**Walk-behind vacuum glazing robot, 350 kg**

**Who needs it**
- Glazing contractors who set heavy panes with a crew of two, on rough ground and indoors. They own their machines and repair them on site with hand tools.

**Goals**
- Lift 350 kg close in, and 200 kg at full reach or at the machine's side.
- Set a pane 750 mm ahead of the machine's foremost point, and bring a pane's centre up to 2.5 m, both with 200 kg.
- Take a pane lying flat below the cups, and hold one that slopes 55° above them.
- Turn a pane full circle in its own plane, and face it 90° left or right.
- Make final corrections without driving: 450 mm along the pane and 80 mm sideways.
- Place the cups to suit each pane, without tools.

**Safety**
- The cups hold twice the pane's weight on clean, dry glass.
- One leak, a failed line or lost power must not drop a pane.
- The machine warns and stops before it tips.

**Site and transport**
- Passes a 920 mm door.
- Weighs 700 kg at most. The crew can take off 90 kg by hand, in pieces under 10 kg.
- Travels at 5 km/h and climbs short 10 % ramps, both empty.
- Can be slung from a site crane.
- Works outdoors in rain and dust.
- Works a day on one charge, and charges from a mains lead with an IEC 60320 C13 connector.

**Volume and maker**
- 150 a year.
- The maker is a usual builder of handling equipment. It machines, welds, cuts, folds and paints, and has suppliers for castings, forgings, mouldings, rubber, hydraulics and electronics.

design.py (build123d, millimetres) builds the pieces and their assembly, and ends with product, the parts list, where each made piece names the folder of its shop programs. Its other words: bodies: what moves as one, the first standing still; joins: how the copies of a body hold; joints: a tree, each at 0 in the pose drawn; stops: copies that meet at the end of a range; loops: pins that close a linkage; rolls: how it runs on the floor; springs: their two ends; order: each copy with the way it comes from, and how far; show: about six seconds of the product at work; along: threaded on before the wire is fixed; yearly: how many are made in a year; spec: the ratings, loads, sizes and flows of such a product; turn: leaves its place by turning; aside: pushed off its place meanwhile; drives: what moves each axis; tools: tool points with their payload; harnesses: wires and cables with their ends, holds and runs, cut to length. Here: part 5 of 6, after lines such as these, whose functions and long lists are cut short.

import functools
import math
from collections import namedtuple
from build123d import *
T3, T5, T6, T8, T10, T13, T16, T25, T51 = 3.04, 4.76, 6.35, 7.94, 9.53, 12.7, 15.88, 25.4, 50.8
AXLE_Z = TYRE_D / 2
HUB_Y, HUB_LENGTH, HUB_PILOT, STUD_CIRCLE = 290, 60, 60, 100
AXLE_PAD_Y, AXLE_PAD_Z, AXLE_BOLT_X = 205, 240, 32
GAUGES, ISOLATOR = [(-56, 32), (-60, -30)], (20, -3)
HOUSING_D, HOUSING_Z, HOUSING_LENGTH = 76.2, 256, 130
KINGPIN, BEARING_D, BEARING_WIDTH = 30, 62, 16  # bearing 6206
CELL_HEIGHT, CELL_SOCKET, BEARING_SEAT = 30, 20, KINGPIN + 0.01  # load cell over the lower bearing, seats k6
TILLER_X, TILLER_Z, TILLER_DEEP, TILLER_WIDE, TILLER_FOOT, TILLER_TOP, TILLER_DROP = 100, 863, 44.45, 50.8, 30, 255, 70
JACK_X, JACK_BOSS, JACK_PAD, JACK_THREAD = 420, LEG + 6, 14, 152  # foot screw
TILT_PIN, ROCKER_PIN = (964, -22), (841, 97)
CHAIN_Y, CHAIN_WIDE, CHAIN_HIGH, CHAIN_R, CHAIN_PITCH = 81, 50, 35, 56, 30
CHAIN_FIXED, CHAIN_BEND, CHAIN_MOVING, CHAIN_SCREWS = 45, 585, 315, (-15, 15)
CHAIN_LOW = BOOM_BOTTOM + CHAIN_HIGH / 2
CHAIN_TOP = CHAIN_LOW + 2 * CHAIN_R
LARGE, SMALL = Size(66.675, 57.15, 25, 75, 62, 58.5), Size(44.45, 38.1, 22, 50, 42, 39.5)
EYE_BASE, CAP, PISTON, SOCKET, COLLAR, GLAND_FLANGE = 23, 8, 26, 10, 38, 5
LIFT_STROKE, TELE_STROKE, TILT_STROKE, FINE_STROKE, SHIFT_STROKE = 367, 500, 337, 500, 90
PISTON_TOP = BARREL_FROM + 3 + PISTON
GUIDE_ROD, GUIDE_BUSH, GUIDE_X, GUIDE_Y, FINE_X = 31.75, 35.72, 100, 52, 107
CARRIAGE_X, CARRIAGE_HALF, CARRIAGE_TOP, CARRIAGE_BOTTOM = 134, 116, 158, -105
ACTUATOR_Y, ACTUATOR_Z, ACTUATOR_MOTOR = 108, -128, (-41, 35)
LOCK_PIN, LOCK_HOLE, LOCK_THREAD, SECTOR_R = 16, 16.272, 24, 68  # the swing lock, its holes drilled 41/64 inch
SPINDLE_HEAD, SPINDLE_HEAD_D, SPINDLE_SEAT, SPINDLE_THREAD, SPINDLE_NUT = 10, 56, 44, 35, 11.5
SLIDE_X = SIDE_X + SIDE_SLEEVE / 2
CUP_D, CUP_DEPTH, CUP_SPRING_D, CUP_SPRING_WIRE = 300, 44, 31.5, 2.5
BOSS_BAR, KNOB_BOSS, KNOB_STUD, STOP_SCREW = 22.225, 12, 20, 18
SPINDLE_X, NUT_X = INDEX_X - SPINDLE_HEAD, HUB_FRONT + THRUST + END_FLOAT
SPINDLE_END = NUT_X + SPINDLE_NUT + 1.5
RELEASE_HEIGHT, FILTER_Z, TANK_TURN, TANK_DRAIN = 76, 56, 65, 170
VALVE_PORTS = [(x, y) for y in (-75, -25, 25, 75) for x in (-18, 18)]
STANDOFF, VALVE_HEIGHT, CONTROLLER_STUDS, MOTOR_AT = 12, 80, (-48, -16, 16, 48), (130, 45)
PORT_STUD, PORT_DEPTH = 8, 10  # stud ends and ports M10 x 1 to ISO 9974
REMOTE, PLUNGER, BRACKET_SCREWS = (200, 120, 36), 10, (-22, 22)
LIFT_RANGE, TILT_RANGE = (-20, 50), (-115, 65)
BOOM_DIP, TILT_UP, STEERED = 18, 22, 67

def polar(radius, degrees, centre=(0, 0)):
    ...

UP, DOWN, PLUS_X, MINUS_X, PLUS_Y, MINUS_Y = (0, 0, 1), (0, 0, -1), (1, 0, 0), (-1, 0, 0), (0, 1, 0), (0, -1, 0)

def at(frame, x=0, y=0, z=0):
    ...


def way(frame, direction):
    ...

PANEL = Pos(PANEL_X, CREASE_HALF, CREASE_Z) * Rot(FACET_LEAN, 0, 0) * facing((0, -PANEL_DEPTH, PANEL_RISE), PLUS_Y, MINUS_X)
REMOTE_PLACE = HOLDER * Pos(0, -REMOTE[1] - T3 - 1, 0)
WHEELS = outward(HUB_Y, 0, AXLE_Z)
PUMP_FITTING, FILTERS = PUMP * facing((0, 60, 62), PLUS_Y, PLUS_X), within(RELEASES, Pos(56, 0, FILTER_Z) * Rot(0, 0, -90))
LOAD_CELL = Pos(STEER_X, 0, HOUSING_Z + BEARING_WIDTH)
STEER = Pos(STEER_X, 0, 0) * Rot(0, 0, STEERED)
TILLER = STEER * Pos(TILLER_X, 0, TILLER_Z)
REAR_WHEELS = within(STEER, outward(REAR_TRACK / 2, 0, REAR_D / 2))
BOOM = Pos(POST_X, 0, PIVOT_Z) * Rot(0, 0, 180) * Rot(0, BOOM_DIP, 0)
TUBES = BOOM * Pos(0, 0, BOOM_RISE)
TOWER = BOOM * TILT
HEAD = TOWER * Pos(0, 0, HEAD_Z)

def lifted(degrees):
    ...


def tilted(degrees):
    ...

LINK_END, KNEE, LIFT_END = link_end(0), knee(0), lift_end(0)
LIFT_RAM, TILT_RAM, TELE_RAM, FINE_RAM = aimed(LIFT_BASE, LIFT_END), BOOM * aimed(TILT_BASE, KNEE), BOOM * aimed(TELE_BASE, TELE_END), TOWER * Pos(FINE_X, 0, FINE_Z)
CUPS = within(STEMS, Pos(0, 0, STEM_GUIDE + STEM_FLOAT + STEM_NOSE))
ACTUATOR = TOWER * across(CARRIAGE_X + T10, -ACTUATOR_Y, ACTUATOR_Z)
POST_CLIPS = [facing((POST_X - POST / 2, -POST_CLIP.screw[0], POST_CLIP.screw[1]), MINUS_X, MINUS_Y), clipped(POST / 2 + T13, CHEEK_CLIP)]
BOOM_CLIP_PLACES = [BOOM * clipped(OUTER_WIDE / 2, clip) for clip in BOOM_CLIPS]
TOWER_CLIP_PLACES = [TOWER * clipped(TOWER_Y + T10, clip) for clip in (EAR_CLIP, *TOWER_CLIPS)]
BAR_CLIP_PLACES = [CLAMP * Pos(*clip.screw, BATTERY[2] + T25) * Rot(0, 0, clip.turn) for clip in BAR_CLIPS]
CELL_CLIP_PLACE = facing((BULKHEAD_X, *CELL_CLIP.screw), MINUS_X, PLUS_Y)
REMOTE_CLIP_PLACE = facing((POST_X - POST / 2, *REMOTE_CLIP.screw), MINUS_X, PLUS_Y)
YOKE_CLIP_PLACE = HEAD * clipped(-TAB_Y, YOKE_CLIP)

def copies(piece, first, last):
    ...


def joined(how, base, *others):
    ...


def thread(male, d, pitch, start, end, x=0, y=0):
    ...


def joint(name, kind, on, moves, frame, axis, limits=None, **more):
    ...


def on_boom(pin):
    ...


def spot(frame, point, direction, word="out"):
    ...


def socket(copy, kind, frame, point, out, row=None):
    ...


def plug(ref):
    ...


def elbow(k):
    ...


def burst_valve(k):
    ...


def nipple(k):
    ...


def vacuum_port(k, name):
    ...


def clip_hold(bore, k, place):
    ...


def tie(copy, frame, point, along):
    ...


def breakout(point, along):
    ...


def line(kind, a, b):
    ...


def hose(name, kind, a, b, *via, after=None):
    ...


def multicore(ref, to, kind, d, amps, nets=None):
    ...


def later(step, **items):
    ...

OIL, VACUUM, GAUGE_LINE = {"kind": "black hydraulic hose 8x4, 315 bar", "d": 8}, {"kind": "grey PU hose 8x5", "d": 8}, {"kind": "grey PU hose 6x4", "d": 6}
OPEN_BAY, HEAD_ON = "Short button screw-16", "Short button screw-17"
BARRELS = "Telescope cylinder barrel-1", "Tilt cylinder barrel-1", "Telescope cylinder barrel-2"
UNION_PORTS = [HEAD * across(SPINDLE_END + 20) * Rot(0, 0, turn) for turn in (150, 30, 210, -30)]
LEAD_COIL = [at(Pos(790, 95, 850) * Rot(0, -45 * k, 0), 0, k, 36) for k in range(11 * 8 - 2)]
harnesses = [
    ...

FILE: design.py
    {"name": "Load cell cable", "after": OPEN_BAY,
     "ends": {"J8": {**plug("J8"), "keyed": "yellow marker sleeve J8"}, "cell": {**socket("Load cell-1", "M8 4", LOAD_CELL, (0, -BEARING_D / 2, CELL_SOCKET), MINUS_Y, PLUS_X), "exit": UP, "after": "Cross bolt nut-1"}},
     "holds": {"clip": clip_hold(7, 3, CELL_CLIP_PLACE)},
     "runs": [["J8", 290, [880, -200, 590], [925, -90, 540], "clip", 215, [945, -54, 400], [942, -62, 325], "cell"]],
     "cables": [multicore("J8", "cell", "4x0.34 screened cable", 5.8, 0.015)]},
    {"name": "Remote lead", "after": OPEN_BAY,
     "ends": {"J6": plug("J6"), "remote": {**socket("Remote cap-2", "M12 8", REMOTE_PLACE, (0, 14, REMOTE[2] / 2), MINUS_X, PLUS_Y), "exit": way(REMOTE_PLACE, DOWN)}},
     "holds": {"clip": clip_hold(7, 4, REMOTE_CLIP_PLACE)},
     "runs": [["J6", 430, [800, -130, 690], [745, -20, 700], [790, 26, 770], "clip"], ["clip", 2600, [790, 45, 880], *LEAD_COIL, "remote"]],
     "cables": [multicore("J6", "remote", "3x2x0.25 twisted pair coiled cable", 6.6, 0.1)]},
    hose("Pressure hose", OIL, nipple(9), elbow(3), 415, [380, 30, 585], [490, 100, 510], after=OPEN_BAY),
    hose("Return hose", OIL, nipple(10), elbow(4), 300, [400, 55, 555], after=OPEN_BAY),
    hose("Lift hose", OIL, nipple(8), burst_valve(1), 325, [580, 75, 515], [680, 45, 500], after=OPEN_BAY),
    hose("Lowering hose", OIL, nipple(7), burst_valve(2), 480, [560, 70, 560], [690, 40, 680], after=OPEN_BAY),
    *[hose(f"Pump hose {k + 1}", VACUUM, socket("Pump fitting-1", "fitting", PUMP_FITTING, (7.5 - 15 * k, 0, 35), UP), vacuum_port(k, "pump"), *via, after=OPEN_BAY)
      for k, via in enumerate(([125], [270, [122, 55, 435], [142, 125, 420]]))],
    *[hose(f"Tank hose {k + 1}", VACUUM, elbow(k + 1), vacuum_port(k, "tank"), *via, after=OPEN_BAY) for k, via in enumerate(([235, [20, 50, 435], [95, 80, 405]], [112]))],
    {"name": "Gauge hoses", "after": OPEN_BAY,
     "ends": {**{f"valve{k}": vacuum_port(k, "gauge") for k in (0, 1)}, **{f"gauge{k}": socket(f"Vacuum gauge-{k + 1}", "fitting", PANEL, (*GAUGES[k], -38), DOWN) for k in (0, 1)}},
     "holds": {"y": breakout([300, 205, 485], PLUS_X), "bar": clip_hold(14, 5, BAR_CLIP_PLACES[2])},
     "runs": [["valve0", 200, [232, 150, 490], "y"], ["valve1", 120, "y"], {"via": ["y", 455, [580, 222, 470], "bar"], "cover": "ties"}, ["bar", 315, [800, 130, 620], "gauge0"], ["bar", 240, [810, 165, 580], "gauge1"]],
     "cables": [line(GAUGE_LINE, f"valve{k}", f"gauge{k}") for k in (0, 1)]},
    {"name": "Boom loom", "after": OPEN_BAY,
     "ends": {**{f"valve{k}": nipple(k) for k in range(1, 7)}, **{f"vacuum{k}": vacuum_port(k, "cups") for k in (0, 1)}, "J7": plug("J7"),
              **later(HEAD_ON, **{f"ram{k + 1}": {**burst_valve(3 + k), "on": BARRELS[k // 2], "drawn": f"Hose burst valve-{3 + k}"} for k in range(6)}, **{f"spindle{k}": elbow(5 + k) for k in (0, 1)},
                      actuator=socket("Shift actuator-1", "M8 3", ACTUATOR, (51, ACTUATOR_MOTOR[0] - 20, ACTUATOR_MOTOR[1]), MINUS_Y, PLUS_X))},

     "holds": {"vacuum": breakout([300, -45, 520], PLUS_X), "oil": breakout([620, -65, 535], PLUS_X), "post": clip_hold(30, 1, POST_CLIPS[0]),
               **later(HEAD_ON, cheek=clip_hold(30, 2, POST_CLIPS[1]), boom=clip_hold(26, 1, BOOM_CLIP_PLACES[0]), nose=clip_hold(22, 1, BOOM_CLIP_PLACES[1]),
                       chain_in={"by": "Energy chain fixed run-1", **spot(BOOM, (CHAIN_FIXED + 12, CHAIN_Y, CHAIN_TOP), PLUS_X, "along")},
                       chain_out={"by": "Energy chain moving run-1", **spot(BOOM, (CHAIN_MOVING + 12, CHAIN_Y, CHAIN_LOW), PLUS_X, "along")},
                       **{f"barrel{k}": tie(BARRELS[0], TELE_RAM, (0, SMALL.outside / 2 + 4.2, z), UP) for k, z in enumerate((150, 400))},
                       **{f"feed{k}": tie(BARRELS[2], FINE_RAM, (*polar(SMALL.outside / 2 + 4.2, 195), z), UP) for k, z in enumerate((190, 320))},
                       ear=clip_hold(16, 1, TOWER_CLIP_PLACES[0]), low=clip_hold(14, 1, TOWER_CLIP_PLACES[1]), high=clip_hold(14, 2, TOWER_CLIP_PLACES[2]),
                       yoke=clip_hold(16, 2, YOKE_CLIP_PLACE))},
     "runs": [*[[f"vacuum{k}", length, [235, 40, 505], "vacuum"] for k, length in enumerate((230, 295))], ["vacuum", 340, [460, -100, 540], "oil"],
              *[[f"valve{k}", length, "oil"] for k, length in enumerate((215, 180, 220, 185, 240, 200), 1)], ["J7", 315, [850, -130, 610], [795, -55, 575], "post"],
              {"via": ["oil", 225, "post", 380, [780, -35, 800], "cheek"], "cover": "ties"}, ["cheek", 310, at(BOOM, -20, 85, 20), "chain_in"], {"via": ["chain_in", 962, "chain_out"], "chain": True},
              ["cheek", 410, at(BOOM, 0, 60, 70), at(BOOM, 60, 50, 165), "ram1"], ["cheek", 530, at(BOOM, -5, 62, 70), at(BOOM, 80, 58, 132), "barrel0", 250, "barrel1", 152, "ram2"],
              {"via": ["chain_out", 545, at(BOOM, 215, 78, -38), at(BOOM, 174, 30, -53), at(BOOM, 174, -30, -53), at(BOOM, 220, -76, -38), "boom", 204, "nose"], "cover": "ties"},
              ["boom", 345, at(BOOM, 500, -72, -70), at(BOOM, 420, -62, -115), "ram3"], ["boom", 200, "ram4"],
              ["nose", 460, at(BOOM, 880, -110, -60), "low", 281, "high"], ["high", 370, at(TOWER, 52, -92, 395), at(TOWER, 45, -40, 440), at(TOWER, 75, -20, 410), "feed1", 131, "feed0", 132, "ram5"], ["high", 215, at(TOWER, 52, -94, 445), "ram6"],
              ["nose", 445, at(BOOM, 900, -115, 30), "ear"], {"via": ["ear", 630, at(TOWER, 90, -160, -200), at(TOWER, 145, -90, -300), "yoke"], "cover": "grey spiral"}, *[["yoke", 111, f"spindle{k}"] for k in (0, 1)],
              ["ear", 520, at(TOWER, 100, -170, -230), at(TOWER, 150, -110, -330), "actuator"]],
     "cables": [*[line(OIL, f"valve{k}", f"ram{k}") for k in range(1, 7)], *[line(VACUUM, f"vacuum{k}", f"spindle{k}") for k in (0, 1)],
                {"kind": "2x0.5 robot cable", "d": 5, "from": "J7", "to": "actuator", "cores": [["SHIFT_A", "1", "1", "brown", 1.7], ["SHIFT_B", "2", "3", "blue", 1.7]]}]},
    *[hose(f"Cup hose {k + 1}", VACUUM, socket("Union housing-1", "fitting", place, (36, 0, 0), PLUS_X), elbow(7 + k), length, at(place, 220, 0, -20))
      for k, (place, length) in enumerate(zip(UNION_PORTS, (575, 640, 515, 560)))],
]

S235, S355, BLUE, ZINC = "mild steel S235", "structural steel S355", "#1460a8 paint", "zinc steel"
SIDES = list(enumerate(("right", "left")))
# The mouth pads go in with the telescope drawn out by 200.
DRAWN_OUT = dict.fromkeys([
    "Inner boom-1", *copies("Root plate", 1, 2), *copies("Horn doubler", 1, 2), "Pivot boss-1", *copies("Root boss", 1, 4), "Chain bracket-1", *copies("Pivot bush", 3, 4),
    *copies("Wear pad", 1, 4),
], way(BOOM, (-200, 0, 0)))
PANE_X = at(HEAD.inverse() * CUPS[0], z=CUP_DEPTH)[0]

product = {
    "name": "Walk-behind vacuum glazing robot, 350 kg",
    "yearly": 150,
    # Screws are class 8.8, countersunk and button heads 10.9; all but the hood's get medium thread lock unless they have a lock nut.
    # Glands and vacuum threads get thread sealant. The pins are turned from quenched and tempered bar.
    "pieces": {
        "Floor pan": {"folder": "floor_pan", "material": S355, "finish": BLUE},
        "Cross member": {"folder": "cross_member", "material": S355, "finish": BLUE},
        "Frame rail": {"folder": "frame_rail", "material": S355, "finish": BLUE},
        "Spine": {"folder": "spine", "material": S355, "finish": BLUE},
        "Spine boss": {"folder": "spine_boss", "material": S355, "finish": BLUE},
        "Post": {"folder": "post", "material": S355, "finish": BLUE},
        "Post cheek": {"folder": "post_cheek", "material": S355, "finish": BLUE},
        "Post cap": {"folder": "post_cap", "material": S355, "finish": BLUE},
        "Bulkhead": {"folder": "bulkhead", "material": S355, "finish": BLUE},
        "Hoop": {"folder": "hoop", "material": S355, "finish": BLUE},
        "Steering plate": {"folder": "steering_plate", "material": S355, "finish": BLUE},
        "Steering housing": {"folder": "steering_housing", "material": S355, "finish": BLUE},
        "Bumper": {"folder": "bumper", "material": S355, "finish": BLUE},
        "Sling lug": {"folder": "sling_lug", "material": S355, "finish": BLUE},
        "Axle seat": {"folder": "axle_seat", "material": S355, "finish": BLUE},
        "Axle gusset": {"folder": "axle_gusset", "material": S355, "finish": BLUE},
        "Shelf": {"folder": "shelf", "material": S355, "finish": BLUE},
        "Hood tab": {"folder": "hood_tab", "material": S355, "finish": BLUE},
        "Nose tab": {"folder": "nose_tab", "material": S355, "finish": BLUE},
        "Gauge panel": {"folder": "gauge_panel", "material": S355, "finish": BLUE},
        "Battery cleat": {"folder": "battery_cleat", "material": S355, "finish": BLUE},
        "Pan cap": {"folder": "pan_cap", "material": S355, "finish": BLUE},
        "Deck": {"folder": "deck", "material": S355, "finish": BLUE},
        "Weight peg": {"folder": "weight_peg", "material": S355, "finish": BLUE},
        "Stabiliser plate": {"folder": "stabiliser_plate", "material": S355, "finish": BLUE},
        "Stabiliser arm": {"folder": "stabiliser_arm", "material": S355, "finish": BLUE},
        "Stabiliser sleeve": {"folder": "stabiliser_sleeve", "material": S355, "finish": BLUE},
        "Roller axle": {"folder": "roller_axle", "material": S355, "finish": BLUE},
        "Foot boss": {"folder": "foot_boss", "material": S355, "finish": BLUE, "threads": [thread(False, 16, 2, 0, JACK_BOSS)]},
        "Fork crown": {"folder": "fork_crown", "material": S355, "finish": BLUE},
        "Fork cheek": {"folder": "fork_cheek", "material": S355, "finish": BLUE},
        "Kingpin": {"folder": "kingpin", "material": S355, "finish": BLUE},
        "Steering column": {"folder": "steering_column", "material": S355, "finish": BLUE},
        "Tiller arm": {"folder": "tiller_arm", "material": S355, "finish": BLUE},
        "Tiller lug": {"folder": "tiller_lug", "material": S355, "finish": BLUE},
        "Tiller cheek": {"folder": "tiller_cheek", "material": S355, "finish": BLUE},
        "Tiller tube": {"folder": "tiller_tube", "material": S355, "finish": BLUE},
        "Board shield": {"folder": "board_shield", "material": S235, "finish": BLUE},
        "Cable bracket": {"folder": "cable_bracket", "material": S235, "finish": BLUE},
        "Tail skirt": {"folder": "tail_skirt", "material": S235, "finish": BLUE},
        "Tail weight": {"folder": "tail_weight", "material": S235, "finish": BLUE},
        "Remote holder": {"folder": "remote_holder", "material": S235, "finish": BLUE},
        "Remote cradle": {"folder": "remote_cradle", "material": S235, "finish": BLUE},
        "Vacuum tank": {"folder": "vacuum_tank", "material": S235, "finish": BLUE},
        "Tank end": {"folder": "tank_end", "material": S235, "finish": BLUE},
        "Root plate": {"folder": "root_plate", "material": S355, "finish": BLUE},
        "Horn doubler": {"folder": "horn_doubler", "material": S355, "finish": BLUE},
        "Knee boss": {"folder": "knee_boss", "material": S355, "finish": BLUE},
        "Slide rib": {"folder": "slide_rib", "material": S355, "finish": BLUE},
        "Root boss": {"folder": "root_boss", "material": S355, "finish": BLUE},
        "Pivot boss": {"folder": "pivot_boss", "material": S355, "finish": BLUE},
        "Inner boom": {"folder": "inner_boom", "material": S355, "finish": BLUE},
        "Outer boom": {"folder": "outer_boom", "material": S355, "finish": BLUE},
        "Pad plate": {"folder": "pad_plate", "material": S355, "finish": BLUE},
        "Nose plate": {"folder": "nose_plate", "material": S355, "finish": BLUE},
        "Nose cap": {"folder": "nose_cap", "material": S355, "finish": BLUE},
        "Tilt boss": {"folder": "tilt_boss", "material": S355, "finish": BLUE},
        "Rocker boss": {"folder": "rocker_boss", "material": S355, "finish": BLUE},
        "Telescope lug": {"folder": "telescope_lug", "material": S355, "finish": BLUE},
        "Tilt lug": {"folder": "tilt_lug", "material": S355, "finish": BLUE},
        "Chain tray": {"folder": "chain_tray", "material": S355, "finish": BLUE},
        "Chain bracket": {"folder": "chain_bracket", "material": S355, "finish": BLUE},
        "Rocker": {"folder": "rocker", "material": S355, "finish": BLUE},
        "Tilt link": {"folder": "tilt_link", "material": S355, "finish": BLUE},
        "Lift cylinder barrel": {"folder": "lift_cylinder_barrel", "material": S355, "finish": BLUE},
        "Tilt cylinder barrel": {"folder": "tilt_cylinder_barrel", "material": S355, "finish": BLUE},
        "Telescope cylinder barrel": {"folder": "telescope_cylinder_barrel", "material": S355, "finish": BLUE},
        "Large cap": {"folder": "large_cap", "material": S355, "finish": BLUE},
        "Small cap": {"folder": "small_cap", "material": S355, "finish": BLUE},
        "Cylinder eye": {"folder": "cylinder_eye", "material": S355, "finish": BLUE},
        "Cylinder foot": {"folder": "cylinder_foot", "material": S355, "finish": BLUE},
        "Port boss": {"folder": "port_boss", "material": S355, "finish": BLUE},
        "Tower side": {"folder": "tower_side", "material": S355, "finish": BLUE},
        "Tower back": {"folder": "tower_back", "material": S355, "finish": BLUE},
        "Tower foot": {"folder": "tower_foot", "material": S355, "finish": BLUE},
        "Tower cap": {"folder": "tower_cap", "material": S355, "finish": BLUE},
        "Carriage plate": {"folder": "carriage_plate", "material": S355, "finish": BLUE},
        "Carriage end": {"folder": "carriage_end", "material": S355, "finish": BLUE},
        "Mast rib": {"folder": "mast_rib", "material": S355, "finish": BLUE},
        "Side sleeve": {"folder": "side_sleeve", "material": S355, "finish": BLUE},
        "Slide plate": {"folder": "slide_plate", "material": S355, "finish": BLUE},
        "Swing barrel": {"folder": "swing_barrel", "material": S355, "finish": BLUE},
        "Swing lug": {"folder": "swing_lug", "material": S355, "finish": BLUE},
        "Swing sector": {"folder": "swing_sector", "material": S355, "finish": BLUE},
        "Large collar": {"folder": "large_collar", "material": S355, "finish": BLUE, "threads": [thread(False, LARGE.thread, 1.5, COLLAR, 27)]},
        "Large gland": {"folder": "large_gland", "material": "ductile iron", "finish": ZINC, "threads": [thread(True, LARGE.thread, 1.5, 25, COLLAR - 3)]},
        "Large piston": {"folder": "large_piston", "material": "ductile iron", "finish": "steel"},
        "Small collar": {"folder": "small_collar", "material": S355, "finish": BLUE, "threads": [thread(False, SMALL.thread, 1.5, COLLAR, 27)]},
        "Small gland": {"folder": "small_gland", "material": "ductile iron", "finish": ZINC, "threads": [thread(True, SMALL.thread, 1.5, 25, COLLAR - 3)]},
        "Small piston": {"folder": "small_piston", "material": "ductile iron", "finish": "steel"},
        "Lift piston rod": {"folder": "lift_piston_rod", "material": S355, "finish": "chrome"},
        "Tilt piston rod": {"folder": "tilt_piston_rod", "material": S355, "finish": "chrome"},
        "Telescope piston rod": {"folder": "telescope_piston_rod", "material": S355, "finish": "chrome"},
        "Tower piston rod": {"folder": "tower_piston_rod", "material": S355, "finish": "chrome"},
        "Guide rod": {"folder": "guide_rod", "material": "steel C45", "finish": "chrome"},
        "Side rod": {"folder": "side_rod", "material": "steel C45", "finish": "chrome"},
        "Counterweight": {"folder": "counterweight", "material": S235, "finish": ZINC},
        "Battery bar": {"folder": "battery_bar", "material": S235, "finish": ZINC},
        "Wheel spacer": {"folder": "wheel_spacer", "material": S235, "finish": ZINC},
        "End disc": {"folder": "end_disc", "material": S235, "finish": ZINC},
        "Rod sleeve": {"folder": "rod_sleeve", "material": "steel C45", "finish": ZINC},
        "Bearing spacer": {"folder": "bearing_spacer", "material": S355, "finish": ZINC},
        "Pad frame": {"folder": "pad_frame", "material": S355, "finish": ZINC},
        "Upper yoke plate": {"folder": "upper_yoke_plate", "material": S355, "finish": ZINC},
        "Lower yoke plate": {"folder": "lower_yoke_plate", "material": S355, "finish": ZINC},
        "Index disc": {"folder": "index_disc", "material": S355, "finish": ZINC},
        "Hose tab": {"folder": "hose_tab", "material": S355, "finish": ZINC},
        "Spindle": {"folder": "spindle", "material": S355, "finish": ZINC, "threads": [thread(True, SPINDLE_THREAD, 1.5, SPINDLE_END - SPINDLE_X, NUT_X + 3 - SPINDLE_X)]},
        "Frame hub": {"folder": "frame_hub", "material": S355, "finish": ZINC},
        "Rear hub plate": {"folder": "rear_hub_plate", "material": S355, "finish": ZINC},
        "Front hub plate": {"folder": "front_hub_plate", "material": S355, "finish": ZINC},
        "Beam arm": {"folder": "beam_arm", "material": S355, "finish": ZINC},
        "Cup bar": {"folder": "cup_bar", "material": S355, "finish": ZINC},
        "Beam sleeve": {"folder": "beam_sleeve", "material": S355, "finish": ZINC},
        "Bar sleeve": {"folder": "bar_sleeve", "material": S355, "finish": ZINC},
        "Threaded boss": {"folder": "threaded_boss", "material": S355, "finish": ZINC, "threads": [thread(False, 10, 1.5, 0, KNOB_BOSS)]},
        "Stem guide": {"folder": "stem_guide", "material": S355, "finish": ZINC},
        "Pivot pin": {"folder": "pivot_pin", "material": "alloy steel 42CrMo4", "finish": ZINC},
        "Base pin": {"folder": "base_pin", "material": "alloy steel 42CrMo4", "finish": ZINC},
        "Root pin": {"folder": "root_pin", "material": "alloy steel 42CrMo4", "finish": ZINC},
        "Eye pin": {"folder": "eye_pin", "material": "alloy steel 42CrMo4", "finish": ZINC},
        "Tilt pin": {"folder": "tilt_pin", "material": "alloy steel 42CrMo4", "finish": ZINC},
        "Swing pin": {"folder": "swing_pin", "material": "alloy steel 42CrMo4", "finish": ZINC},
        "Tiller pin": {"folder": "tiller_pin", "material": "alloy steel 42CrMo4", "finish": ZINC},
        "Rear axle": {"folder": "rear_axle", "material": "alloy steel 42CrMo4", "finish": ZINC},
        "Rocker pin": {"folder": "rocker_pin", "material": "alloy steel 42CrMo4", "finish": ZINC},
        "Knee pin": {"folder": "knee_pin", "material": "alloy steel 42CrMo4", "finish": ZINC},
        "Plunger boss": {"folder": "plunger_boss", "material": S355, "finish": ZINC, "threads": [thread(False, 16, 1.5, 0, T13)]},
        "Wheel hub": {"folder": "wheel_hub", "material": "steel C45", "finish": ZINC},
        "Cup stem": {"folder": "cup_stem", "material": "stainless steel 304", "finish": "stainless steel"},
        "Cup spring": {"folder": "cup_spring", "material": "spring steel", "finish": ZINC},
        "Tiller spring": {"folder": "tiller_spring", "material": "spring steel", "finish": ZINC},
        "Wear pad": {"folder": "wear_pad", "material": "PA6", "finish": "white plastic"},
        "Mouth pad": {"folder": "mouth_pad", "material": "PA6", "finish": "white plastic"},
        "Side pad": {"folder": "side_pad", "material": "PA6", "finish": "white plastic"},
        "Stabiliser roller": {"folder": "stabiliser_roller", "material": "PA6", "finish": "white plastic"},
        "Guide block": {"folder": "guide_block", "material": "aluminium 6061-T6", "finish": "aluminium"},
        "Hood": {"folder": "hood", "material": "ASA", "finish": "#8fd12e plastic"},
        "Main board": {"folder": "main_board", "material": "FR4", "finish": "green plastic"},
        "Front tyre": {"bought": "wheel 16x6.50-8, treaded tyre on a steel rim, 4 x 100", "finish": "black rubber", "material": "rubber", "grams": 4600},
        "Front rim": {"bought": "wheel 16x6.50-8, treaded tyre on a steel rim, 4 x 100", "finish": "#e2e4e8 paint", "material": "steel", "grams": 3100},
        "Rear tyre": {"bought": "solid rubber wheel 230 x 65 with sealed ball bearings, bore 25, 350 kg", "finish": "black rubber", "material": "rubber", "grams": 1900},
        "Rear wheel centre": {"bought": "solid rubber wheel 230 x 65 with sealed ball bearings, bore 25, 350 kg", "finish": "dark grey paint", "material": "steel", "grams": 2100},
        "Transaxle": {"bought": "transaxle 24 V 800 W, brushed motor with suppressor, gearbox 32:1, differential and parking brake 8 N m, output 90 N m, axle load 1000 kg", "finish": "black paint", "material": "aluminium", "grams": 27000, "threads": [thread(False, 10, 1.5, AXLE_PAD_Z - AXLE_Z, AXLE_PAD_Z - AXLE_Z - 22, x, y) for x in (-AXLE_BOLT_X, AXLE_BOLT_X) for y in (-AXLE_PAD_Y, AXLE_PAD_Y)]},
        "Half shaft": {"bought": "transaxle 24 V 800 W, brushed motor with suppressor, gearbox 32:1, differential and parking brake 8 N m, output 90 N m, axle load 1000 kg", "finish": "steel", "material": "steel", "grams": 700, "threads": [thread(False, 8, 1.25, HUB_LENGTH + 5.5, HUB_LENGTH - 10.5)]},
        "Battery": {"bought": "AGM lead-acid battery 12 V 95 Ah, case L5, M8 terminals", "finish": "dark grey plastic", "material": "PP", "grams": 26500},
        "Power pack": {"bought": "hydraulic power pack 24 V 1200 W, gear pump 0.8 cm3, 3 l/min, relief 250 bar, 2.5 l tank, suction filter, start relay", "finish": "black paint", "material": "steel", "grams": 13500, "threads": [thread(False, 10, 1, 135, 135 - PORT_DEPTH, x) for x in (-30, 30)]},
        "Valve block": {"bought": "hydraulic valve block, four 4/3 proportional valves 24 V 0.8 A with pilot-operated checks, 160 bar port reliefs on the push of telescope and fine lift, and overload pressure switch", "finish": "aluminium", "material": "aluminium", "grams": 6500, "threads": [thread(False, 10, 1, VALVE_HEIGHT, VALVE_HEIGHT - PORT_DEPTH, x, y) for x, y in VALVE_PORTS] + [{**thread(False, 10, 1, 0, PORT_DEPTH), "from": [x, 108, 55], "to": [x, 108 - PORT_DEPTH, 55]} for x in (-15, 15)]},
        "Vacuum pump": {"bought": "diaphragm vacuum pump 24 V 60 W, 35 l/min, -85 kPa", "finish": "dark grey paint", "material": "aluminium", "grams": 1900, "threads": [{**thread(False, 10, 1, 0, 12), "from": [0, 60, 62], "to": [0, 48, 62]}]},
        "Vacuum filter": {"bought": "vacuum filter with water trap bowl, M10x1, two push-in ports 8", "finish": "black plastic", "material": "PA6-GF30", "grams": 90, "threads": [{**thread(True, 10, 1, 0, PORT_STUD), "from": [0, -28, 0], "to": [0, -28 - PORT_STUD, 0]}]},
        "Pump fitting": {"bought": "push-in Y fitting M10x1, two ports 8", "finish": "black plastic", "material": "PA6-GF30", "grams": 22, "threads": [thread(True, 10, 1, 0, -PORT_STUD)]},
        "Load cell": {"bought": "ring load cell 10 kN, 2 mV/V, 62 x 40 x 30, flush M8 socket, IP67", "finish": "stainless steel", "material": "stainless steel", "grams": 330},
        "Union dowel": {"bought": "spring pin 4 x 12, ISO 8752", "finish": "blackened steel", "material": "spring steel", "grams": 1},
        "Vacuum valve": {"bought": "3/2 vacuum release valve 24 V 6 W with check valve, shut without power", "finish": "aluminium", "material": "aluminium", "grams": 420, "threads": [thread(False, 10, 1, RELEASE_HEIGHT, RELEASE_HEIGHT - PORT_DEPTH, 15), {**thread(False, 10, 1, 0, PORT_DEPTH), "from": [28, 0, FILTER_Z], "to": [28 - PORT_DEPTH, 0, FILTER_Z]}]},
        "Vacuum switch": {"bought": "vacuum switch -60 kPa, M10x1", "finish": "brass", "material": "brass", "grams": 70, "threads": [thread(True, 10, 1, 0, -PORT_STUD)]},
        "Vacuum gauge": {"bought": "panel vacuum gauge 40 mm, 0 to -1 bar, with clamp", "finish": "white plastic", "material": "ABS", "grams": 70},
        "Isolator": {"bought": "battery isolator switch 24 V 250 A with key", "finish": "black plastic", "material": "PA6-GF30", "grams": 230, "threads": [thread(True, 25, 1.5, 0, 4)]},
        "Isolator nut": {"bought": "battery isolator switch 24 V 250 A with key", "finish": "yellow plastic", "material": "PA6-GF30", "grams": 16, "threads": [thread(False, 25, 1.5, 0, 3)]},
        "Isolator key": {"bought": "key for battery isolator", "finish": "red plastic", "material": "PA6-GF30", "grams": 20},
        "Traction controller": {"bought": "traction motor controller 24 V 110 A", "finish": "black plastic", "material": "aluminium", "grams": 700},
        "Main contactor": {"bought": "main contactor 24 V 125 A, coil 8 W", "finish": "black plastic", "material": "PA6-GF30", "grams": 420},
        "Main fuse": {"bought": "bolt-down fuse 100 A in its holder", "finish": "black plastic", "material": "PA6-GF30", "grams": 130},
        "Fuse block": {"bought": "two-way blade fuse block with M6 feed studs and fuses 15 A", "finish": "black plastic", "material": "PA6-GF30", "grams": 85},
        "Siren": {"bought": "electronic siren 24 V 6 W, 105 dB, IP67", "finish": "black plastic", "material": "ABS", "grams": 160},
        "Charger": {"bought": "on-board battery charger 24 V 10 A, IP65, with IEC C14 inlet", "finish": "dark grey paint", "material": "aluminium", "grams": 1700},
        "Tiller head": {"bought": "tiller head 24 V with thumb throttles, belly switch and battery gauge", "finish": "#303134 plastic", "material": "PA6-GF30", "grams": 1700, "threads": [{"male": False, "d": 6, "pitch": 1, "from": [0, y, -20], "to": [0, 0, -20]} for y in (-22, 22)]},
        "Belly switch": {"bought": "tiller head 24 V with thumb throttles, belly switch and battery gauge", "finish": "red plastic", "material": "ABS", "grams": 60},
        "Throttle": {"bought": "tiller head 24 V with thumb throttles, belly switch and battery gauge", "finish": "#35b34a plastic", "material": "ABS", "grams": 20},
        "Tiller switch": {"bought": "inductive proximity switch 24 V, PNP, normally open, range 3, 28 x 16 x 10, IP67, lead with M8 plug", "finish": "black plastic", "material": "PA6-GF30", "grams": 9},
        "Remote": {"bought": "wired remote control 24 V with axis keys, lamps and two-contact emergency stop button", "finish": "aluminium", "material": "aluminium", "grams": 670},
        "Remote cap": {"bought": "wired remote control 24 V with axis keys, lamps and two-contact emergency stop button", "finish": "black plastic", "material": "PA6-GF30", "grams": 40},
        "Stop button": {"bought": "wired remote control 24 V with axis keys, lamps and two-contact emergency stop button", "finish": "red plastic", "material": "ABS", "grams": 25},
        "Lifting ring": {"bought": "weld-on lifting ring 1 t", "finish": "#1460a8 paint", "material": "steel", "grams": 290},
        "Energy chain fixed run": {"bought": "energy chain 27 x 40, R56, 33 links with end brackets", "finish": "black plastic", "material": "PA6-GF30", "grams": 380, "threads": [thread(False, 5, 0.8, CHAIN_TOP - CHAIN_HIGH / 2, CHAIN_TOP - CHAIN_HIGH / 2 + 6, CHAIN_FIXED + 12, y) for y in CHAIN_SCREWS]},
        "Energy chain moving run": {"bought": "energy chain 27 x 40, R56, 33 links with end brackets", "finish": "black plastic", "material": "PA6-GF30", "grams": 380, "threads": [thread(False, 5, 0.8, CHAIN_LOW - CHAIN_HIGH / 2, CHAIN_LOW - CHAIN_HIGH / 2 + 6, CHAIN_MOVING + 12, y) for y in CHAIN_SCREWS]},
        "Shift actuator": {"bought": "linear actuator 24 V 40 W, self-locking lead screw, 4000 N, 5 mm/s, stroke 90, with limit switches", "finish": "black paint", "material": "aluminium", "grams": 1100},
        "Shift actuator rod": {"bought": "linear actuator 24 V 40 W, self-locking lead screw, 4000 N, 5 mm/s, stroke 90, with limit switches", "finish": "stainless steel", "material": "steel", "grams": 250, "threads": [thread(False, 10, 1.5, SLIDE_X - CARRIAGE_X - T10, 10)]},
        "Union core": {"bought": "two-passage vacuum rotary union, flange mounted with O-rings", "finish": "stainless steel", "material": "steel", "grams": 350},
        "Union housing": {"bought": "two-passage vacuum rotary union, flange mounted with O-rings", "finish": "aluminium", "material": "aluminium", "grams": 330},
        "Spindle nut": {"bought": "slotted lock nut M35x1.5, 52 x 11.5, with its own locking screw", "finish": "zinc steel", "material": "steel", "grams": 95, "threads": [thread(False, SPINDLE_THREAD, 1.5, 0, SPINDLE_NUT)]},
        "Swing plunger": {"bought": "spring index plunger M24x2, hardened pin 16", "finish": "zinc steel", "material": "steel", "grams": 57, "threads": [thread(True, LOCK_THREAD, 2, 0, -12)]},
        "Swing lock pin": {"bought": "spring index plunger M24x2, hardened pin 16", "finish": "black plastic", "material": "steel", "grams": 90},
        "Index plunger": {"bought": "spring index plunger M16x1.5, pin 10", "finish": "zinc steel", "material": "steel", "grams": 24, "threads": [thread(True, 16, 1.5, 0, -12)]},
        "Index pin": {"bought": "spring index plunger M16x1.5, pin 10", "finish": "black plastic", "material": "steel", "grams": 40},
        "Ball lock pin": {"bought": "ball lock pin 10 x 50", "finish": "stainless steel", "material": "stainless steel", "grams": 60},
        "Stabiliser foot": {"bought": "swivel foot 40 mm, tilts 25 degrees, on a spindle M16x150, class 8.8, with hexagon end and nylon patch", "finish": "zinc steel", "material": "steel", "grams": 340, "threads": [thread(True, 16, 2, JACK_PAD, JACK_THREAD)]},
        "Cup plate": {"bought": "suction cup 300 mm, EPDM seal on an aluminium plate", "finish": "aluminium", "material": "aluminium", "grams": 1340, "threads": [thread(False, 16, 1.5, 0, 24)]},
        "Suction cup seal": {"bought": "suction cup 300 mm, EPDM seal on an aluminium plate", "finish": "#38393b rubber", "material": "rubber EPDM", "grams": 610},
        "Star knob": {"bought": "star knob 50 with dog-point stud M10x24, DIN 6336", "finish": "black plastic", "material": "steel", "grams": 55, "threads": [thread(True, 10, 1.5, KNOB_STUD, 0)]},
        "Beam plug": {"bought": "ribbed plug for square tube 50.8", "finish": "black plastic", "material": "LDPE", "grams": 14},
        "Bar plug": {"bought": "ribbed plug for square tube 38.1", "finish": "black plastic", "material": "LDPE", "grams": 8},
        "Clip 30": {"bought": "rubber-lined P-clip 30, DIN 3016", "finish": "zinc steel", "material": "steel", "grams": 20},
        "Clip 26": {"bought": "rubber-lined P-clip 26, DIN 3016", "finish": "zinc steel", "material": "steel", "grams": 18},
        "Clip 22": {"bought": "rubber-lined P-clip 22, DIN 3016", "finish": "zinc steel", "material": "steel", "grams": 16},
        "Clip 16": {"bought": "rubber-lined P-clip 16, DIN 3016", "finish": "zinc steel", "material": "steel", "grams": 13},
        "Clip 14": {"bought": "rubber-lined P-clip 14, DIN 3016", "finish": "zinc steel", "material": "steel", "grams": 12},
        "Clip 11": {"bought": "rubber-lined P-clip 11, DIN 3016", "finish": "zinc steel", "material": "steel", "grams": 10},
        "Clip 7": {"bought": "rubber-lined P-clip 7, DIN 3016", "finish": "zinc steel", "material": "steel", "grams": 8},
        "Clip 4": {"bought": "rubber-lined P-clip 4, DIN 3016", "finish": "zinc steel", "material": "steel", "grams": 6},
        "Elbow": {"bought": "swivel elbow hose fitting M10x1, 315 bar", "finish": "zinc steel", "material": "steel", "grams": 32, "threads": [thread(True, 10, 1, 0, -PORT_STUD)]},
        "Hose burst valve": {"bought": "hose-burst valve in a banjo fitting M10x1, 315 bar, shuts at 7 l/min", "finish": "zinc steel", "material": "steel", "grams": 48, "threads": [thread(True, 10, 1, 0, -PORT_STUD)]},
        "Hose nipple": {"bought": "straight hose fitting M10x1, 315 bar", "finish": "zinc steel", "material": "steel", "grams": 26, "threads": [thread(True, 10, 1, 0, -PORT_STUD)]},
        "Port plug": {"bought": "screw plug M10x1, DIN 908", "finish": "zinc steel", "material": "steel", "grams": 7, "threads": [thread(True, 10, 1, 0, -PORT_STUD)]},
        "Cable gland": {"bought": "GLAND M16"},
        "Grommet": {"bought": "rubber grommet 25 x 17", "finish": "black rubber", "material": "rubber EPDM", "grams": 3},
        "Motor cable grommet": {"bought": "rubber grommet 60 x 52", "finish": "black rubber", "material": "rubber EPDM", "grams": 10},
        "Board standoff": {"bought": "hexagon standoff M4x12, male and female", "finish": "brass", "material": "brass", "grams": 4, "threads": [thread(True, 4, 0.7, 0, -6), thread(False, 4, 0.7, STANDOFF, STANDOFF - 8)]},
        "Column bush": {"bought": "flanged plastic plain bush 38.1 x 42 x 11.5", "finish": "black plastic", "material": "acetal (POM)", "grams": 6},
        "Battery rod": {"bought": "ROD M10x235"},
        "Pivot bush": {"bought": "wrapped PTFE-lined plain bush 25 x 28 x 25", "finish": "bronze", "material": "bronze", "grams": 24},
        "Link bush": {"bought": "wrapped PTFE-lined plain bush 25 x 28 x 12", "finish": "bronze", "material": "bronze", "grams": 12},
        "Guide bush": {"bought": "wrapped PTFE-lined plain bush 31.75 x 35.72 x 44.45", "finish": "bronze", "material": "bronze", "grams": 72},
        "Side bush": {"bought": "wrapped PTFE-lined plain bush 25.4 x 28.58 x 25.4", "finish": "bronze", "material": "bronze", "grams": 26},
        "Hub bush": {"bought": "wrapped PTFE-lined plain bush 40 x 44 x 20", "finish": "bronze", "material": "bronze", "grams": 40},
        "Swing thrust washer": {"bought": "PTFE-lined thrust washer 26 x 44 x 1.5", "finish": "bronze", "material": "bronze", "grams": 11},
        "Hub thrust washer": {"bought": "PTFE-lined thrust washer 40 x 62 x 1.5", "finish": "bronze", "material": "bronze", "grams": 19},
        "Large rod seal": {"bought": "polyurethane rod seal 25 x 31 x 5.5", "finish": "blue rubber", "material": "TPU", "grams": 2},
        "Large wiper": {"bought": "metal-cased rod wiper 25 x 31 x 4", "finish": "black rubber", "material": "TPU", "grams": 3},
        "Large piston seal": {"bought": "double-acting piston seal with guide rings 57.15 x 49.15 x 4.6", "finish": "blue rubber", "material": "TPU", "grams": 3},
        "Large gland O-ring": {"bought": "ORING 54x2.5"},
        "Large piston O-ring": {"bought": "ORING 24x2.5"},
        "Small rod seal": {"bought": "polyurethane rod seal 22 x 28 x 5.5", "finish": "blue rubber", "material": "TPU", "grams": 2},
        "Small wiper": {"bought": "metal-cased rod wiper 22 x 28 x 4", "finish": "black rubber", "material": "TPU", "grams": 3},
        "Small piston seal": {"bought": "double-acting piston seal with guide rings 38.1 x 30.1 x 4.6", "finish": "blue rubber", "material": "TPU", "grams": 3},
        "Small gland O-ring": {"bought": "ORING 35x2.5"},
        "Small piston O-ring": {"bought": "ORING 21x2.5"},
        "Bearing inner ring": {"bought": "sealed ball bearing 6206-2RS, 30 x 62 x 16", "finish": "steel", "material": "steel", "grams": 70},
        "Bearing outer ring": {"bought": "sealed ball bearing 6206-2RS, 30 x 62 x 16", "finish": "steel", "material": "steel", "grams": 130},
        "Disc screw, thread lock": {"bought": "ISO10642 M8x20", "finish": ZINC},
        "Piston screw, thread lock": {"bought": "ISO10642 M12x35"},
        "Actuator rod screw": {"bought": "ISO10642 M10x25"},
        "Wheel bolt, thread lock": {"bought": "ISO4017 M12x16", "finish": ZINC},
        "Rod bolt, thread lock": {"bought": "ISO4017 M12x30", "finish": ZINC},
        "Stabiliser bolt": {"bought": "ISO4017 M12x65", "finish": ZINC},
        "Axle screw": {"bought": "ISO4762 M10x30"},
        "Actuator screw": {"bought": "ISO4762 M10x45"},
        "Union screw, thread lock": {"bought": "ISO4762 M10x60"},
        "Cross bolt": {"bought": "ISO4762 M8x50"},
        "Mount screw, thread lock": {"bought": "ISO4762 M6x10"},
        "Button screw": {"bought": "ISO7380 M6x10", "finish": ZINC},
        "Cover screw": {"bought": "ISO7380 M6x12", "finish": ZINC},
        "Tank screw": {"bought": "ISO4762 M6x14"},
        "Short button screw": {"bought": "ISO7380 M6x8", "finish": ZINC},
        "Siren screw, nylon patch": {"bought": "ISO4762 M5x10"},
        "Small screw, thread lock": {"bought": "ISO4762 M5x10"},
        "Short screw": {"bought": "ISO4762 M5x8", "finish": ZINC},
        "Board screw": {"bought": "ISO4762 M4x8"},
        "Switch screw, thread lock": {"bought": "ISO4762 M3x16"},
        "Stabiliser nut": {"bought": "ISO7040 M12"},
        "Cross bolt nut": {"bought": "ISO7040 M8"},
        "Battery nut": {"bought": "ISO7040 M10"},
        "Stem nut, thread lock": {"bought": "ISO4032 M16x1.5"},
        "Hood washer": {"bought": "large washer M6, ISO 7093", "finish": "zinc steel", "material": "steel", "grams": 3},
        "Stem washer": {"bought": "ISO7089 M16"},
        "Weight washer": {"bought": "large washer M10, ISO 7093", "finish": "zinc steel", "material": "steel", "grams": 12},
    },
    "bodies": {
        "chassis": [
            "Floor pan-1",
        ],
        "steering": [
            *copies("Bearing inner ring", 1, 2), "Bearing spacer-1", "Cross bolt-1", "Cross bolt nut-1", *copies("Disc screw, thread lock", 1, 2), *copies("Disc screw, thread lock", 7, 8),
            *copies("End disc", 1, 2), *copies("End disc", 7, 8), *copies("Fork cheek", 1, 2), "Fork crown-1", "Kingpin-1", "Rear axle-1", "Steering column-1", "Tiller arm-1",
            *copies("Tiller lug", 1, 2), "Tiller pin-1", "Tiller spring-1", "Wheel spacer-1",
        ],
        "right rear wheel": [
            "Rear tyre-1", "Rear wheel centre-1",
        ],
        "left rear wheel": [
            "Rear tyre-2", "Rear wheel centre-2",
        ],
        "right wheel": [
            "Disc screw, thread lock-3", "End disc-3", "Front rim-1", "Front tyre-1", "Half shaft-1", *copies("Wheel bolt, thread lock", 1, 4), "Wheel hub-1",
        ],
        "left wheel": [
            "Disc screw, thread lock-4", "End disc-4", "Front rim-2", "Front tyre-2", "Half shaft-2", *copies("Wheel bolt, thread lock", 5, 8), "Wheel hub-2",
        ],
        "right stabiliser": [
            "Disc screw, thread lock-5", "End disc-5", "Foot boss-1", "Roller axle-1", "Stabiliser arm-1", "Stabiliser foot-1", "Stabiliser sleeve-1",
        ],
        "right roller": [
            "Stabiliser roller-1",
        ],
        "left stabiliser": [
            "Disc screw, thread lock-6", "End disc-6", "Foot boss-2", "Roller axle-2", "Stabiliser arm-2", "Stabiliser foot-2", "Stabiliser sleeve-2",
        ],
        "left roller": [
            "Stabiliser roller-2",
        ],
        "right lock pin": [
            "Ball lock pin-1",
        ],
        "left lock pin": [
            "Ball lock pin-2",
        ],
        "tiller": [
            "Belly switch-1", *copies("Button screw", 1, 2), "Clip 7-2", "Short button screw-16", *copies("Throttle", 1, 2), *copies("Tiller cheek", 1, 2), "Tiller head-1",
            "Clip 4-1", "Short button screw-19", "Tiller switch-1", *copies("Switch screw, thread lock", 1, 2), "Tiller tube-1",
        ],
        "lift barrel": [
            "Cylinder eye-1", *copies("Hose burst valve", 1, 2), "Large cap-1", "Large collar-1", "Large gland-1", "Large gland O-ring-1", "Large rod seal-1", "Large wiper-1",
            "Lift cylinder barrel-1", "Pivot bush-1", *copies("Port boss", 5, 6),
        ],
        "lift rod": [
            "Cylinder eye-2", "Large piston-1", "Large piston O-ring-1", "Large piston seal-1", "Lift piston rod-1", "Piston screw, thread lock-1", "Pivot bush-2",
        ],
        "boom": [
            "Chain bracket-1", "Cylinder eye-3", *copies("Disc screw, thread lock", 13, 16), *copies("Hose burst valve", 3, 4), *copies("End disc", 13, 16), "Energy chain fixed run-1",
            *copies("Horn doubler", 1, 2), "Inner boom-1", "Pivot boss-1", *copies("Pivot bush", 3, 4), "Pivot bush-9", *copies("Port boss", 7, 8),
            *copies("Root boss", 1, 4), *copies("Root pin", 1, 2), *copies("Root plate", 1, 2), "Small cap-1", "Small collar-1", "Small gland-1", "Small gland O-ring-1",
            "Small rod seal-1", *copies("Small screw, thread lock", 11, 12), "Small wiper-1", "Telescope cylinder barrel-1", *copies("Wear pad", 1, 4),
        ],
        "outer boom": [
            *copies("Button screw", 3, 8), "Chain tray-1", "Clip 22-1", "Clip 26-1", *copies("Cover screw", 5, 20), "Cylinder eye-4", *copies("Disc screw, thread lock", 17, 20),
            *copies("End disc", 17, 20), "Energy chain moving run-1", "Nose cap-1", *copies("Nose plate", 1, 2), "Outer boom-1", *copies("Pad plate", 1, 2),
            "Piston screw, thread lock-2", *copies("Pivot bush", 5, 8), "Pivot bush-10", "Rocker boss-1", *copies("Root boss", 5, 8), *copies("Root pin", 3, 4),
            *copies("Short button screw", 3, 4), *copies("Side pad", 1, 6), "Small piston-1", "Small piston O-ring-1", "Small piston seal-1",
            *copies("Small screw, thread lock", 13, 14), *copies("Telescope lug", 1, 2), "Telescope piston rod-1", "Tilt boss-1", *copies("Tilt lug", 1, 2),
            *copies("Mouth pad", 1, 2), *copies("Pad frame", 1, 2),
        ],
        "tilt barrel": [
            "Cylinder eye-5", *copies("Hose burst valve", 5, 6), "Large cap-2", "Large collar-2", "Large gland-2", "Large gland O-ring-2", "Large rod seal-2", "Large wiper-2", "Pivot bush-11",
            *copies("Port boss", 9, 10), "Tilt cylinder barrel-1",
        ],
        "tilt rod": [
            "Knee boss-1", "Large piston-2", "Large piston O-ring-2", "Large piston seal-2", "Piston screw, thread lock-3", *copies("Pivot bush", 12, 13), "Tilt piston rod-1",
        ],
        "rockers": [
            *copies("Disc screw, thread lock", 21, 22), *copies("End disc", 21, 22), *copies("Link bush", 1, 2), *copies("Rocker", 1, 2), "Rocker pin-1",
        ],
        "links": [
            *copies("Disc screw, thread lock", 23, 24), *copies("End disc", 23, 24), "Knee pin-1", *copies("Link bush", 3, 4), *copies("Tilt link", 1, 2),
        ],
        "tower": [
            *copies("Clip 14", 1, 2), "Clip 16-1", "Cylinder foot-1", *copies("Disc screw, thread lock", 25, 26), *copies("Disc screw, thread lock", 41, 42), *copies("Hose burst valve", 7, 8),
            *copies("End disc", 25, 26), *copies("End disc", 33, 34), *copies("Guide rod", 1, 2), *copies("Port boss", 11, 12), *copies("Rod sleeve", 1, 2),
            *copies("Rod bolt, thread lock", 1, 5), *copies("Short button screw", 5, 7), "Small cap-2", "Small collar-2", "Small gland-2", "Small gland O-ring-2", "Small rod seal-2",
            "Small wiper-2", "Telescope cylinder barrel-2", *copies("Tilt pin", 1, 2), "Tower back-1", "Tower cap-1", "Tower foot-1", *copies("Tower side", 1, 2),
        ],
        "carriage": [
            "Actuator screw-1", *copies("Carriage end", 1, 2), "Carriage plate-1", "Cylinder eye-6", *copies("Disc screw, thread lock", 27, 40), *copies("End disc", 27, 32),
            "Eye pin-1", *copies("Guide block", 1, 4), *copies("Guide bush", 1, 4), *copies("Mast rib", 1, 2), "Piston screw, thread lock-4", "Pivot bush-14", "Shift actuator-1",
            *copies("Side rod", 1, 2), "Small piston-2", "Small piston O-ring-2", "Small piston seal-2", "Tower piston rod-1",
        ],
        "slide": [
            "Actuator rod screw-1", *copies("Pivot bush", 15, 16), "Shift actuator rod-1", *copies("Side bush", 1, 4), *copies("Side sleeve", 1, 2), "Slide plate-1", "Slide rib-1",
            "Swing barrel-1", "Swing lug-1", "Swing sector-1", *copies("Swing thrust washer", 1, 2),
        ],
        "yoke": [
            "Clip 16-2", *copies("Disc screw, thread lock", 43, 44), *copies("Elbow", 5, 6), *copies("End disc", 35, 36), "Hose tab-1", *copies("Hub thrust washer", 1, 2),
            "Index disc-1", "Swing plunger-1", "Lower yoke plate-1", "Short button screw-17", "Spindle-1", "Spindle nut-1", "Swing pin-1", "Union core-1", "Union dowel-1",
            "Union screw, thread lock-1", "Upper yoke plate-1",
        ],
        "swing lock": [
            "Swing lock pin-1",
        ],
        "cup frame": [
            *copies("Bar plug", 1, 4), *copies("Bar sleeve", 1, 6), *copies("Beam arm", 1, 2), *copies("Beam plug", 1, 2), *copies("Beam sleeve", 1, 2), *copies("Cup bar", 1, 2),
            *copies("Cup spring", 1, 4), "Frame hub-1", "Front hub plate-1", *copies("Hub bush", 1, 2), "Index plunger-1", "Plunger boss-1", "Rear hub plate-1",
            *copies("Short screw", 1, 6), *copies("Small screw, thread lock", 15, 16), *copies("Star knob", 3, 10), *copies("Stem guide", 1, 4), *copies("Threaded boss", 2, 9),
            "Union housing-1",
        ],
        "rotation lock": [
            "Index pin-1",
        ],
        "cup 1": [
            "Cup plate-1", "Cup stem-1", "Elbow-7", "Stem nut, thread lock-1", "Stem washer-1", "Suction cup seal-1",
        ],
        "cup 2": [
            "Cup plate-2", "Cup stem-2", "Elbow-8", "Stem nut, thread lock-2", "Stem washer-2", "Suction cup seal-2",
        ],
        "cup 3": [
            "Cup plate-3", "Cup stem-3", "Elbow-9", "Stem nut, thread lock-3", "Stem washer-3", "Suction cup seal-3",
        ],
        "cup 4": [
            "Cup plate-4", "Cup stem-4", "Elbow-10", "Stem nut, thread lock-4", "Stem washer-4", "Suction cup seal-4",
        ],
    },
    # Welds are MAG fillets; the oil ports are TIG welded. The battery cleats are welded on their outer side only,
    # the seams of the weight pegs are dressed flush, and threads near a seam are chased after welding.
    "joins": [
        *joined("weld", "Floor pan-1", "Cross member-1", "Post-1", "Steering housing-1", *copies("Spine", 1, 2), *copies("Frame rail", 1, 2), "Bulkhead-1", *copies("Battery cleat", 1, 6), "Threaded boss-1", *copies("Tail weight", 1, 2), "Pan cap-1", "Tail skirt-1", *copies("Stabiliser plate", 1, 4)),
        *joined("weld", "Post-1", "Steering housing-1", *copies("Spine", 1, 2), "Steering plate-1", *copies("Post cheek", 1, 2), "Post cap-1"),
        *joined("weld", "Cross member-1", *copies("Spine", 1, 2), *copies("Frame rail", 1, 2)), *joined("weld", "Spine-1", "Spine boss-1"),
        *joined("weld", "Spine-2", "Spine boss-2"), *joined("weld", "Steering housing-1", "Bulkhead-1"),
        *joined("weld", "Frame rail-1", "Bulkhead-1", "Bumper-1", "Axle seat-1", "Axle gusset-1", "Shelf-1"),
        *joined("weld", "Frame rail-2", "Bulkhead-1", "Bumper-1", "Axle seat-2", "Axle gusset-2", "Shelf-1"),
        *joined("weld", "Bumper-1", *copies("Sling lug", 1, 2), *copies("Nose tab", 1, 2)), *joined("weld", "Axle seat-1", "Axle gusset-1"),
        *joined("weld", "Axle seat-2", "Axle gusset-2"),
        *joined("weld", "Bulkhead-1", "Steering plate-1", "Gauge panel-1", *copies("Hoop", 1, 2), "Board shield-1", "Deck-1", *copies("Weight peg", 1, 2)),
        *joined("weld", "Hoop-1", "Hood tab-1"), *joined("weld", "Hoop-2", "Hood tab-2"), *joined("weld", "Post cheek-1", "Lifting ring-1", "Remote holder-1"),
        *joined("weld", "Remote holder-1", *copies("Remote cradle", 1, 2)), *joined("weld", "Deck-1", *copies("Hood tab", 3, 4)),
        *joined("weld", "Post cheek-2", "Lifting ring-2"), *joined("weld", "Tail skirt-1", "Deck-1"), *joined("press", "Steering plate-1", "Column bush-1"),
        *joined("press", "Kingpin-1", *copies("Bearing inner ring", 1, 2)), *joined("weld", "Steering column-1", "Tiller arm-1"),
        *joined("weld", "Tiller arm-1", *copies("Tiller lug", 1, 2)), *joined("weld", "Fork crown-1", "Kingpin-1", *copies("Fork cheek", 1, 2)),
        *joined("snap", "Cross member-1", "Motor cable grommet-1"), *joined("weld", "Stabiliser arm-1", "Stabiliser sleeve-1", "Roller axle-1", "Foot boss-1"), *joined("weld", "Stabiliser arm-2", "Stabiliser sleeve-2", "Roller axle-2", "Foot boss-2"),
        *joined("weld", "Tank end-1", *copies("Vacuum tank", 1, 2)), *joined("weld", "Vacuum tank-1", "Tank end-2", "Port boss-1", "Port boss-3"),
        *joined("weld", "Vacuum tank-2", "Tank end-2", "Port boss-2", "Port boss-4"), *joined("clamp", "Gauge panel-1", *copies("Vacuum gauge", 1, 2)), *joined("snap", "Post-1", "Grommet-1"),
        *joined("weld", "Tiller tube-1", *copies("Tiller cheek", 1, 2)), *joined("weld", "Lift cylinder barrel-1", "Large cap-1", "Large collar-1", "Port boss-5"),
        *joined("weld", "Large cap-1", "Cylinder eye-1"), *joined("weld", "Large collar-1", "Port boss-6"), *joined("press", "Cylinder eye-1", "Pivot bush-1"),
        *joined("weld", "Lift piston rod-1", "Cylinder eye-2"), *joined("press", "Cylinder eye-2", "Pivot bush-2"), *joined("snap", "Large gland-1", "Large rod seal-1"),
        *joined("press", "Large gland-1", "Large wiper-1"), *joined("snap", "Large piston-1", "Large piston seal-1"), *joined("press", "Isolator-1", "Isolator key-1"),
        *joined("weld", "Inner boom-1", *copies("Root plate", 1, 2), *copies("Horn doubler", 1, 2)),
        *joined("weld", "Root plate-1", "Horn doubler-1", "Pivot boss-1", "Root boss-1", "Root boss-3", "Chain bracket-1"),
        *joined("weld", "Root plate-2", "Horn doubler-2", "Pivot boss-1", "Root boss-2", "Root boss-4"), *joined("press", "Pivot boss-1", *copies("Pivot bush", 3, 4)),
        *joined("press", "Inner boom-1", *copies("Wear pad", 1, 4)), *joined("press", "Pad frame-1", "Mouth pad-1"), *joined("press", "Pad frame-2", "Mouth pad-2"),
        *joined("weld", "Outer boom-1", "Nose cap-1", *copies("Telescope lug", 1, 2), "Rocker boss-1", *copies("Nose plate", 1, 2), *copies("Tilt lug", 1, 2), "Chain tray-1"),
        *joined("weld", "Telescope lug-1", "Root boss-5"), *joined("weld", "Telescope lug-2", "Root boss-6"), *joined("weld", "Nose plate-1", "Tilt boss-1"),
        *joined("weld", "Nose plate-2", "Tilt boss-1"), *joined("weld", "Tilt lug-1", "Root boss-7"), *joined("weld", "Tilt lug-2", "Root boss-8"),
        *joined("press", "Tilt boss-1", *copies("Pivot bush", 5, 6)), *joined("press", "Rocker boss-1", *copies("Pivot bush", 7, 8)),
        *joined("weld", "Telescope cylinder barrel-1", "Small cap-1", "Small collar-1", "Port boss-7"), *joined("weld", "Small cap-1", "Cylinder eye-3"),
        *joined("weld", "Small collar-1", "Port boss-8"), *joined("press", "Cylinder eye-3", "Pivot bush-9"), *joined("weld", "Telescope piston rod-1", "Cylinder eye-4"),
        *joined("press", "Cylinder eye-4", "Pivot bush-10"), *joined("snap", "Small gland-1", "Small rod seal-1"), *joined("press", "Small gland-1", "Small wiper-1"),
        *joined("snap", "Small piston-1", "Small piston seal-1"), *joined("weld", "Tilt cylinder barrel-1", "Large cap-2", "Large collar-2", "Port boss-9"),
        *joined("weld", "Large cap-2", "Cylinder eye-5"), *joined("weld", "Large collar-2", "Port boss-10"), *joined("press", "Cylinder eye-5", "Pivot bush-11"),
        *joined("weld", "Tilt piston rod-1", "Knee boss-1"), *joined("press", "Knee boss-1", *copies("Pivot bush", 12, 13)), *joined("snap", "Large gland-2", "Large rod seal-2"),
        *joined("press", "Large gland-2", "Large wiper-2"), *joined("snap", "Large piston-2", "Large piston seal-2"), *joined("press", "Rocker-1", "Link bush-1"),
        *joined("press", "Rocker-2", "Link bush-2"), *joined("press", "Tilt link-1", "Link bush-3"), *joined("press", "Tilt link-2", "Link bush-4"),
        *joined("weld", "Tower foot-1", *copies("Tower side", 1, 2)), *joined("weld", "Tower side-1", "Tower back-1", "Tower cap-1"),
        *joined("weld", "Tower side-2", "Tower back-1", "Tower cap-1"), *joined("weld", "Tower back-1", "Tower cap-1"),
        *joined("weld", "Carriage plate-1", *copies("Mast rib", 1, 2), *copies("Carriage end", 1, 2)), *joined("press", "Guide block-1", "Guide bush-1"),
        *joined("press", "Guide block-2", "Guide bush-2"), *joined("press", "Guide block-3", "Guide bush-3"), *joined("press", "Guide block-4", "Guide bush-4"),
        *joined("weld", "Telescope cylinder barrel-2", "Small cap-2", "Small collar-2", "Port boss-11"), *joined("weld", "Small cap-2", "Cylinder foot-1"),
        *joined("weld", "Small collar-2", "Port boss-12"),
        *joined("weld", "Tower piston rod-1", "Cylinder eye-6"), *joined("press", "Cylinder eye-6", "Pivot bush-14"), *joined("snap", "Small gland-2", "Small rod seal-2"),
        *joined("press", "Small gland-2", "Small wiper-2"), *joined("snap", "Small piston-2", "Small piston seal-2"),
        *joined("weld", "Slide plate-1", *copies("Side sleeve", 1, 2), "Slide rib-1", "Swing lug-1", "Swing sector-1"), *joined("weld", "Side sleeve-1", "Slide rib-1"),
        *joined("weld", "Side sleeve-2", "Slide rib-1"), *joined("weld", "Swing lug-1", "Swing barrel-1"), *joined("weld", "Swing sector-1", "Swing barrel-1"),
        *joined("press", "Swing barrel-1", *copies("Pivot bush", 15, 16)), *joined("press", "Side sleeve-1", *copies("Side bush", 1, 2)),
        *joined("press", "Side sleeve-2", *copies("Side bush", 3, 4)), *joined("weld", "Index disc-1", "Spindle-1", "Upper yoke plate-1", "Lower yoke plate-1", "Hose tab-1"),
        *joined("weld", "Frame hub-1", "Rear hub plate-1", "Front hub plate-1"), *joined("weld", "Rear hub plate-1", "Plunger boss-1", *copies("Beam arm", 1, 2)),
        *joined("weld", "Beam arm-1", "Front hub plate-1"), *joined("weld", "Beam arm-2", "Front hub plate-1"), *joined("press", "Frame hub-1", *copies("Hub bush", 1, 2)),
        *joined("press", "Spindle-1", "Union dowel-1"), *joined("weld", "Beam sleeve-1", "Threaded boss-2", "Bar sleeve-1"), *joined("weld", "Bar sleeve-1", "Threaded boss-3"),
        *joined("weld", "Beam sleeve-2", "Threaded boss-4", "Bar sleeve-2"), *joined("weld", "Bar sleeve-2", "Threaded boss-5"),
        *joined("weld", "Bar sleeve-3", "Threaded boss-6", "Stem guide-1"), *joined("weld", "Bar sleeve-4", "Threaded boss-7", "Stem guide-2"),
        *joined("weld", "Bar sleeve-5", "Threaded boss-8", "Stem guide-3"), *joined("weld", "Bar sleeve-6", "Threaded boss-9", "Stem guide-4"),

        *joined("press", "Beam arm-1", "Beam plug-1"), *joined("press", "Beam arm-2", "Beam plug-2"), *joined("press", "Cup bar-1", *copies("Bar plug", 1, 2)),
        *joined("press", "Cup bar-2", *copies("Bar plug", 3, 4)), *joined("rests", "Remote cradle-1", "Remote-1"), *joined("rests", "Remote cradle-2", "Remote-1"),
    ],
    "joints": [
        *[joint(f"{side} wheel", "hinge", "chassis", f"{side} wheel", Pos(at(WHEELS[k])), MINUS_Y) for k, side in SIDES],
        joint("steering", "hinge", "chassis", "steering", STEER * Pos(0, 0, HOUSING_Z + HOUSING_LENGTH / 2), UP, [-90 - STEERED, 90 - STEERED], holds_by="hand"),
        *[joint(f"{side} rear wheel", "hinge", "steering", f"{side} rear wheel", REAR_WHEELS[k], (DOWN, UP)[k]) for k, side in SIDES],
        joint("tiller", "hinge", "steering", "tiller", TILLER, PLUS_Y, [0, TILLER_DROP]),
        # The strokes give the boom its LIFT_RANGE of 70 degrees and the tower its TILT_RANGE of 180.
        joint("lift", "hinge", "chassis", "boom", BOOM, MINUS_Y),
        joint("lift cylinder pivot", "hinge", "chassis", "lift barrel", LIFT_RAM, PLUS_Y),
        joint("lift cylinder stroke", "slide", "lift barrel", "lift rod", LIFT_RAM * Pos(0, 0, PISTON_TOP + LIFT_STROKE), UP, [lifted(end + BOOM_DIP) for end in LIFT_RANGE]),
        joint("telescope", "slide", "boom", "outer boom", TUBES * Pos(500, 0, 0), PLUS_X, [0, TELE_STROKE]),
        joint("tilt", "hinge", "outer boom", "tower", TOWER, MINUS_Y),
        joint("rocker", "hinge", "outer boom", "rockers", on_boom(ROCKER_PIN), MINUS_Y),
        joint("knee", "hinge", "rockers", "links", on_boom(KNEE), MINUS_Y),
        joint("tilt cylinder pivot", "hinge", "outer boom", "tilt barrel", TILT_RAM, MINUS_Y),
        # The last 5 degrees downward need the beam turned level: upright, it meets the tilt cylinder.
        joint("tilt cylinder stroke", "slide", "tilt barrel", "tilt rod", TILT_RAM * Pos(0, 0, PISTON_TOP + TILT_STROKE), UP, [tilted(end - TILT_UP) for end in TILT_RANGE], after={"lift cylinder stroke": lifted(60), "telescope": 400}),
        joint("fine lift", "slide", "tower", "carriage", TOWER * Pos(GUIDE_X, GUIDE_Y, 0), UP, [0, FINE_STROKE]),
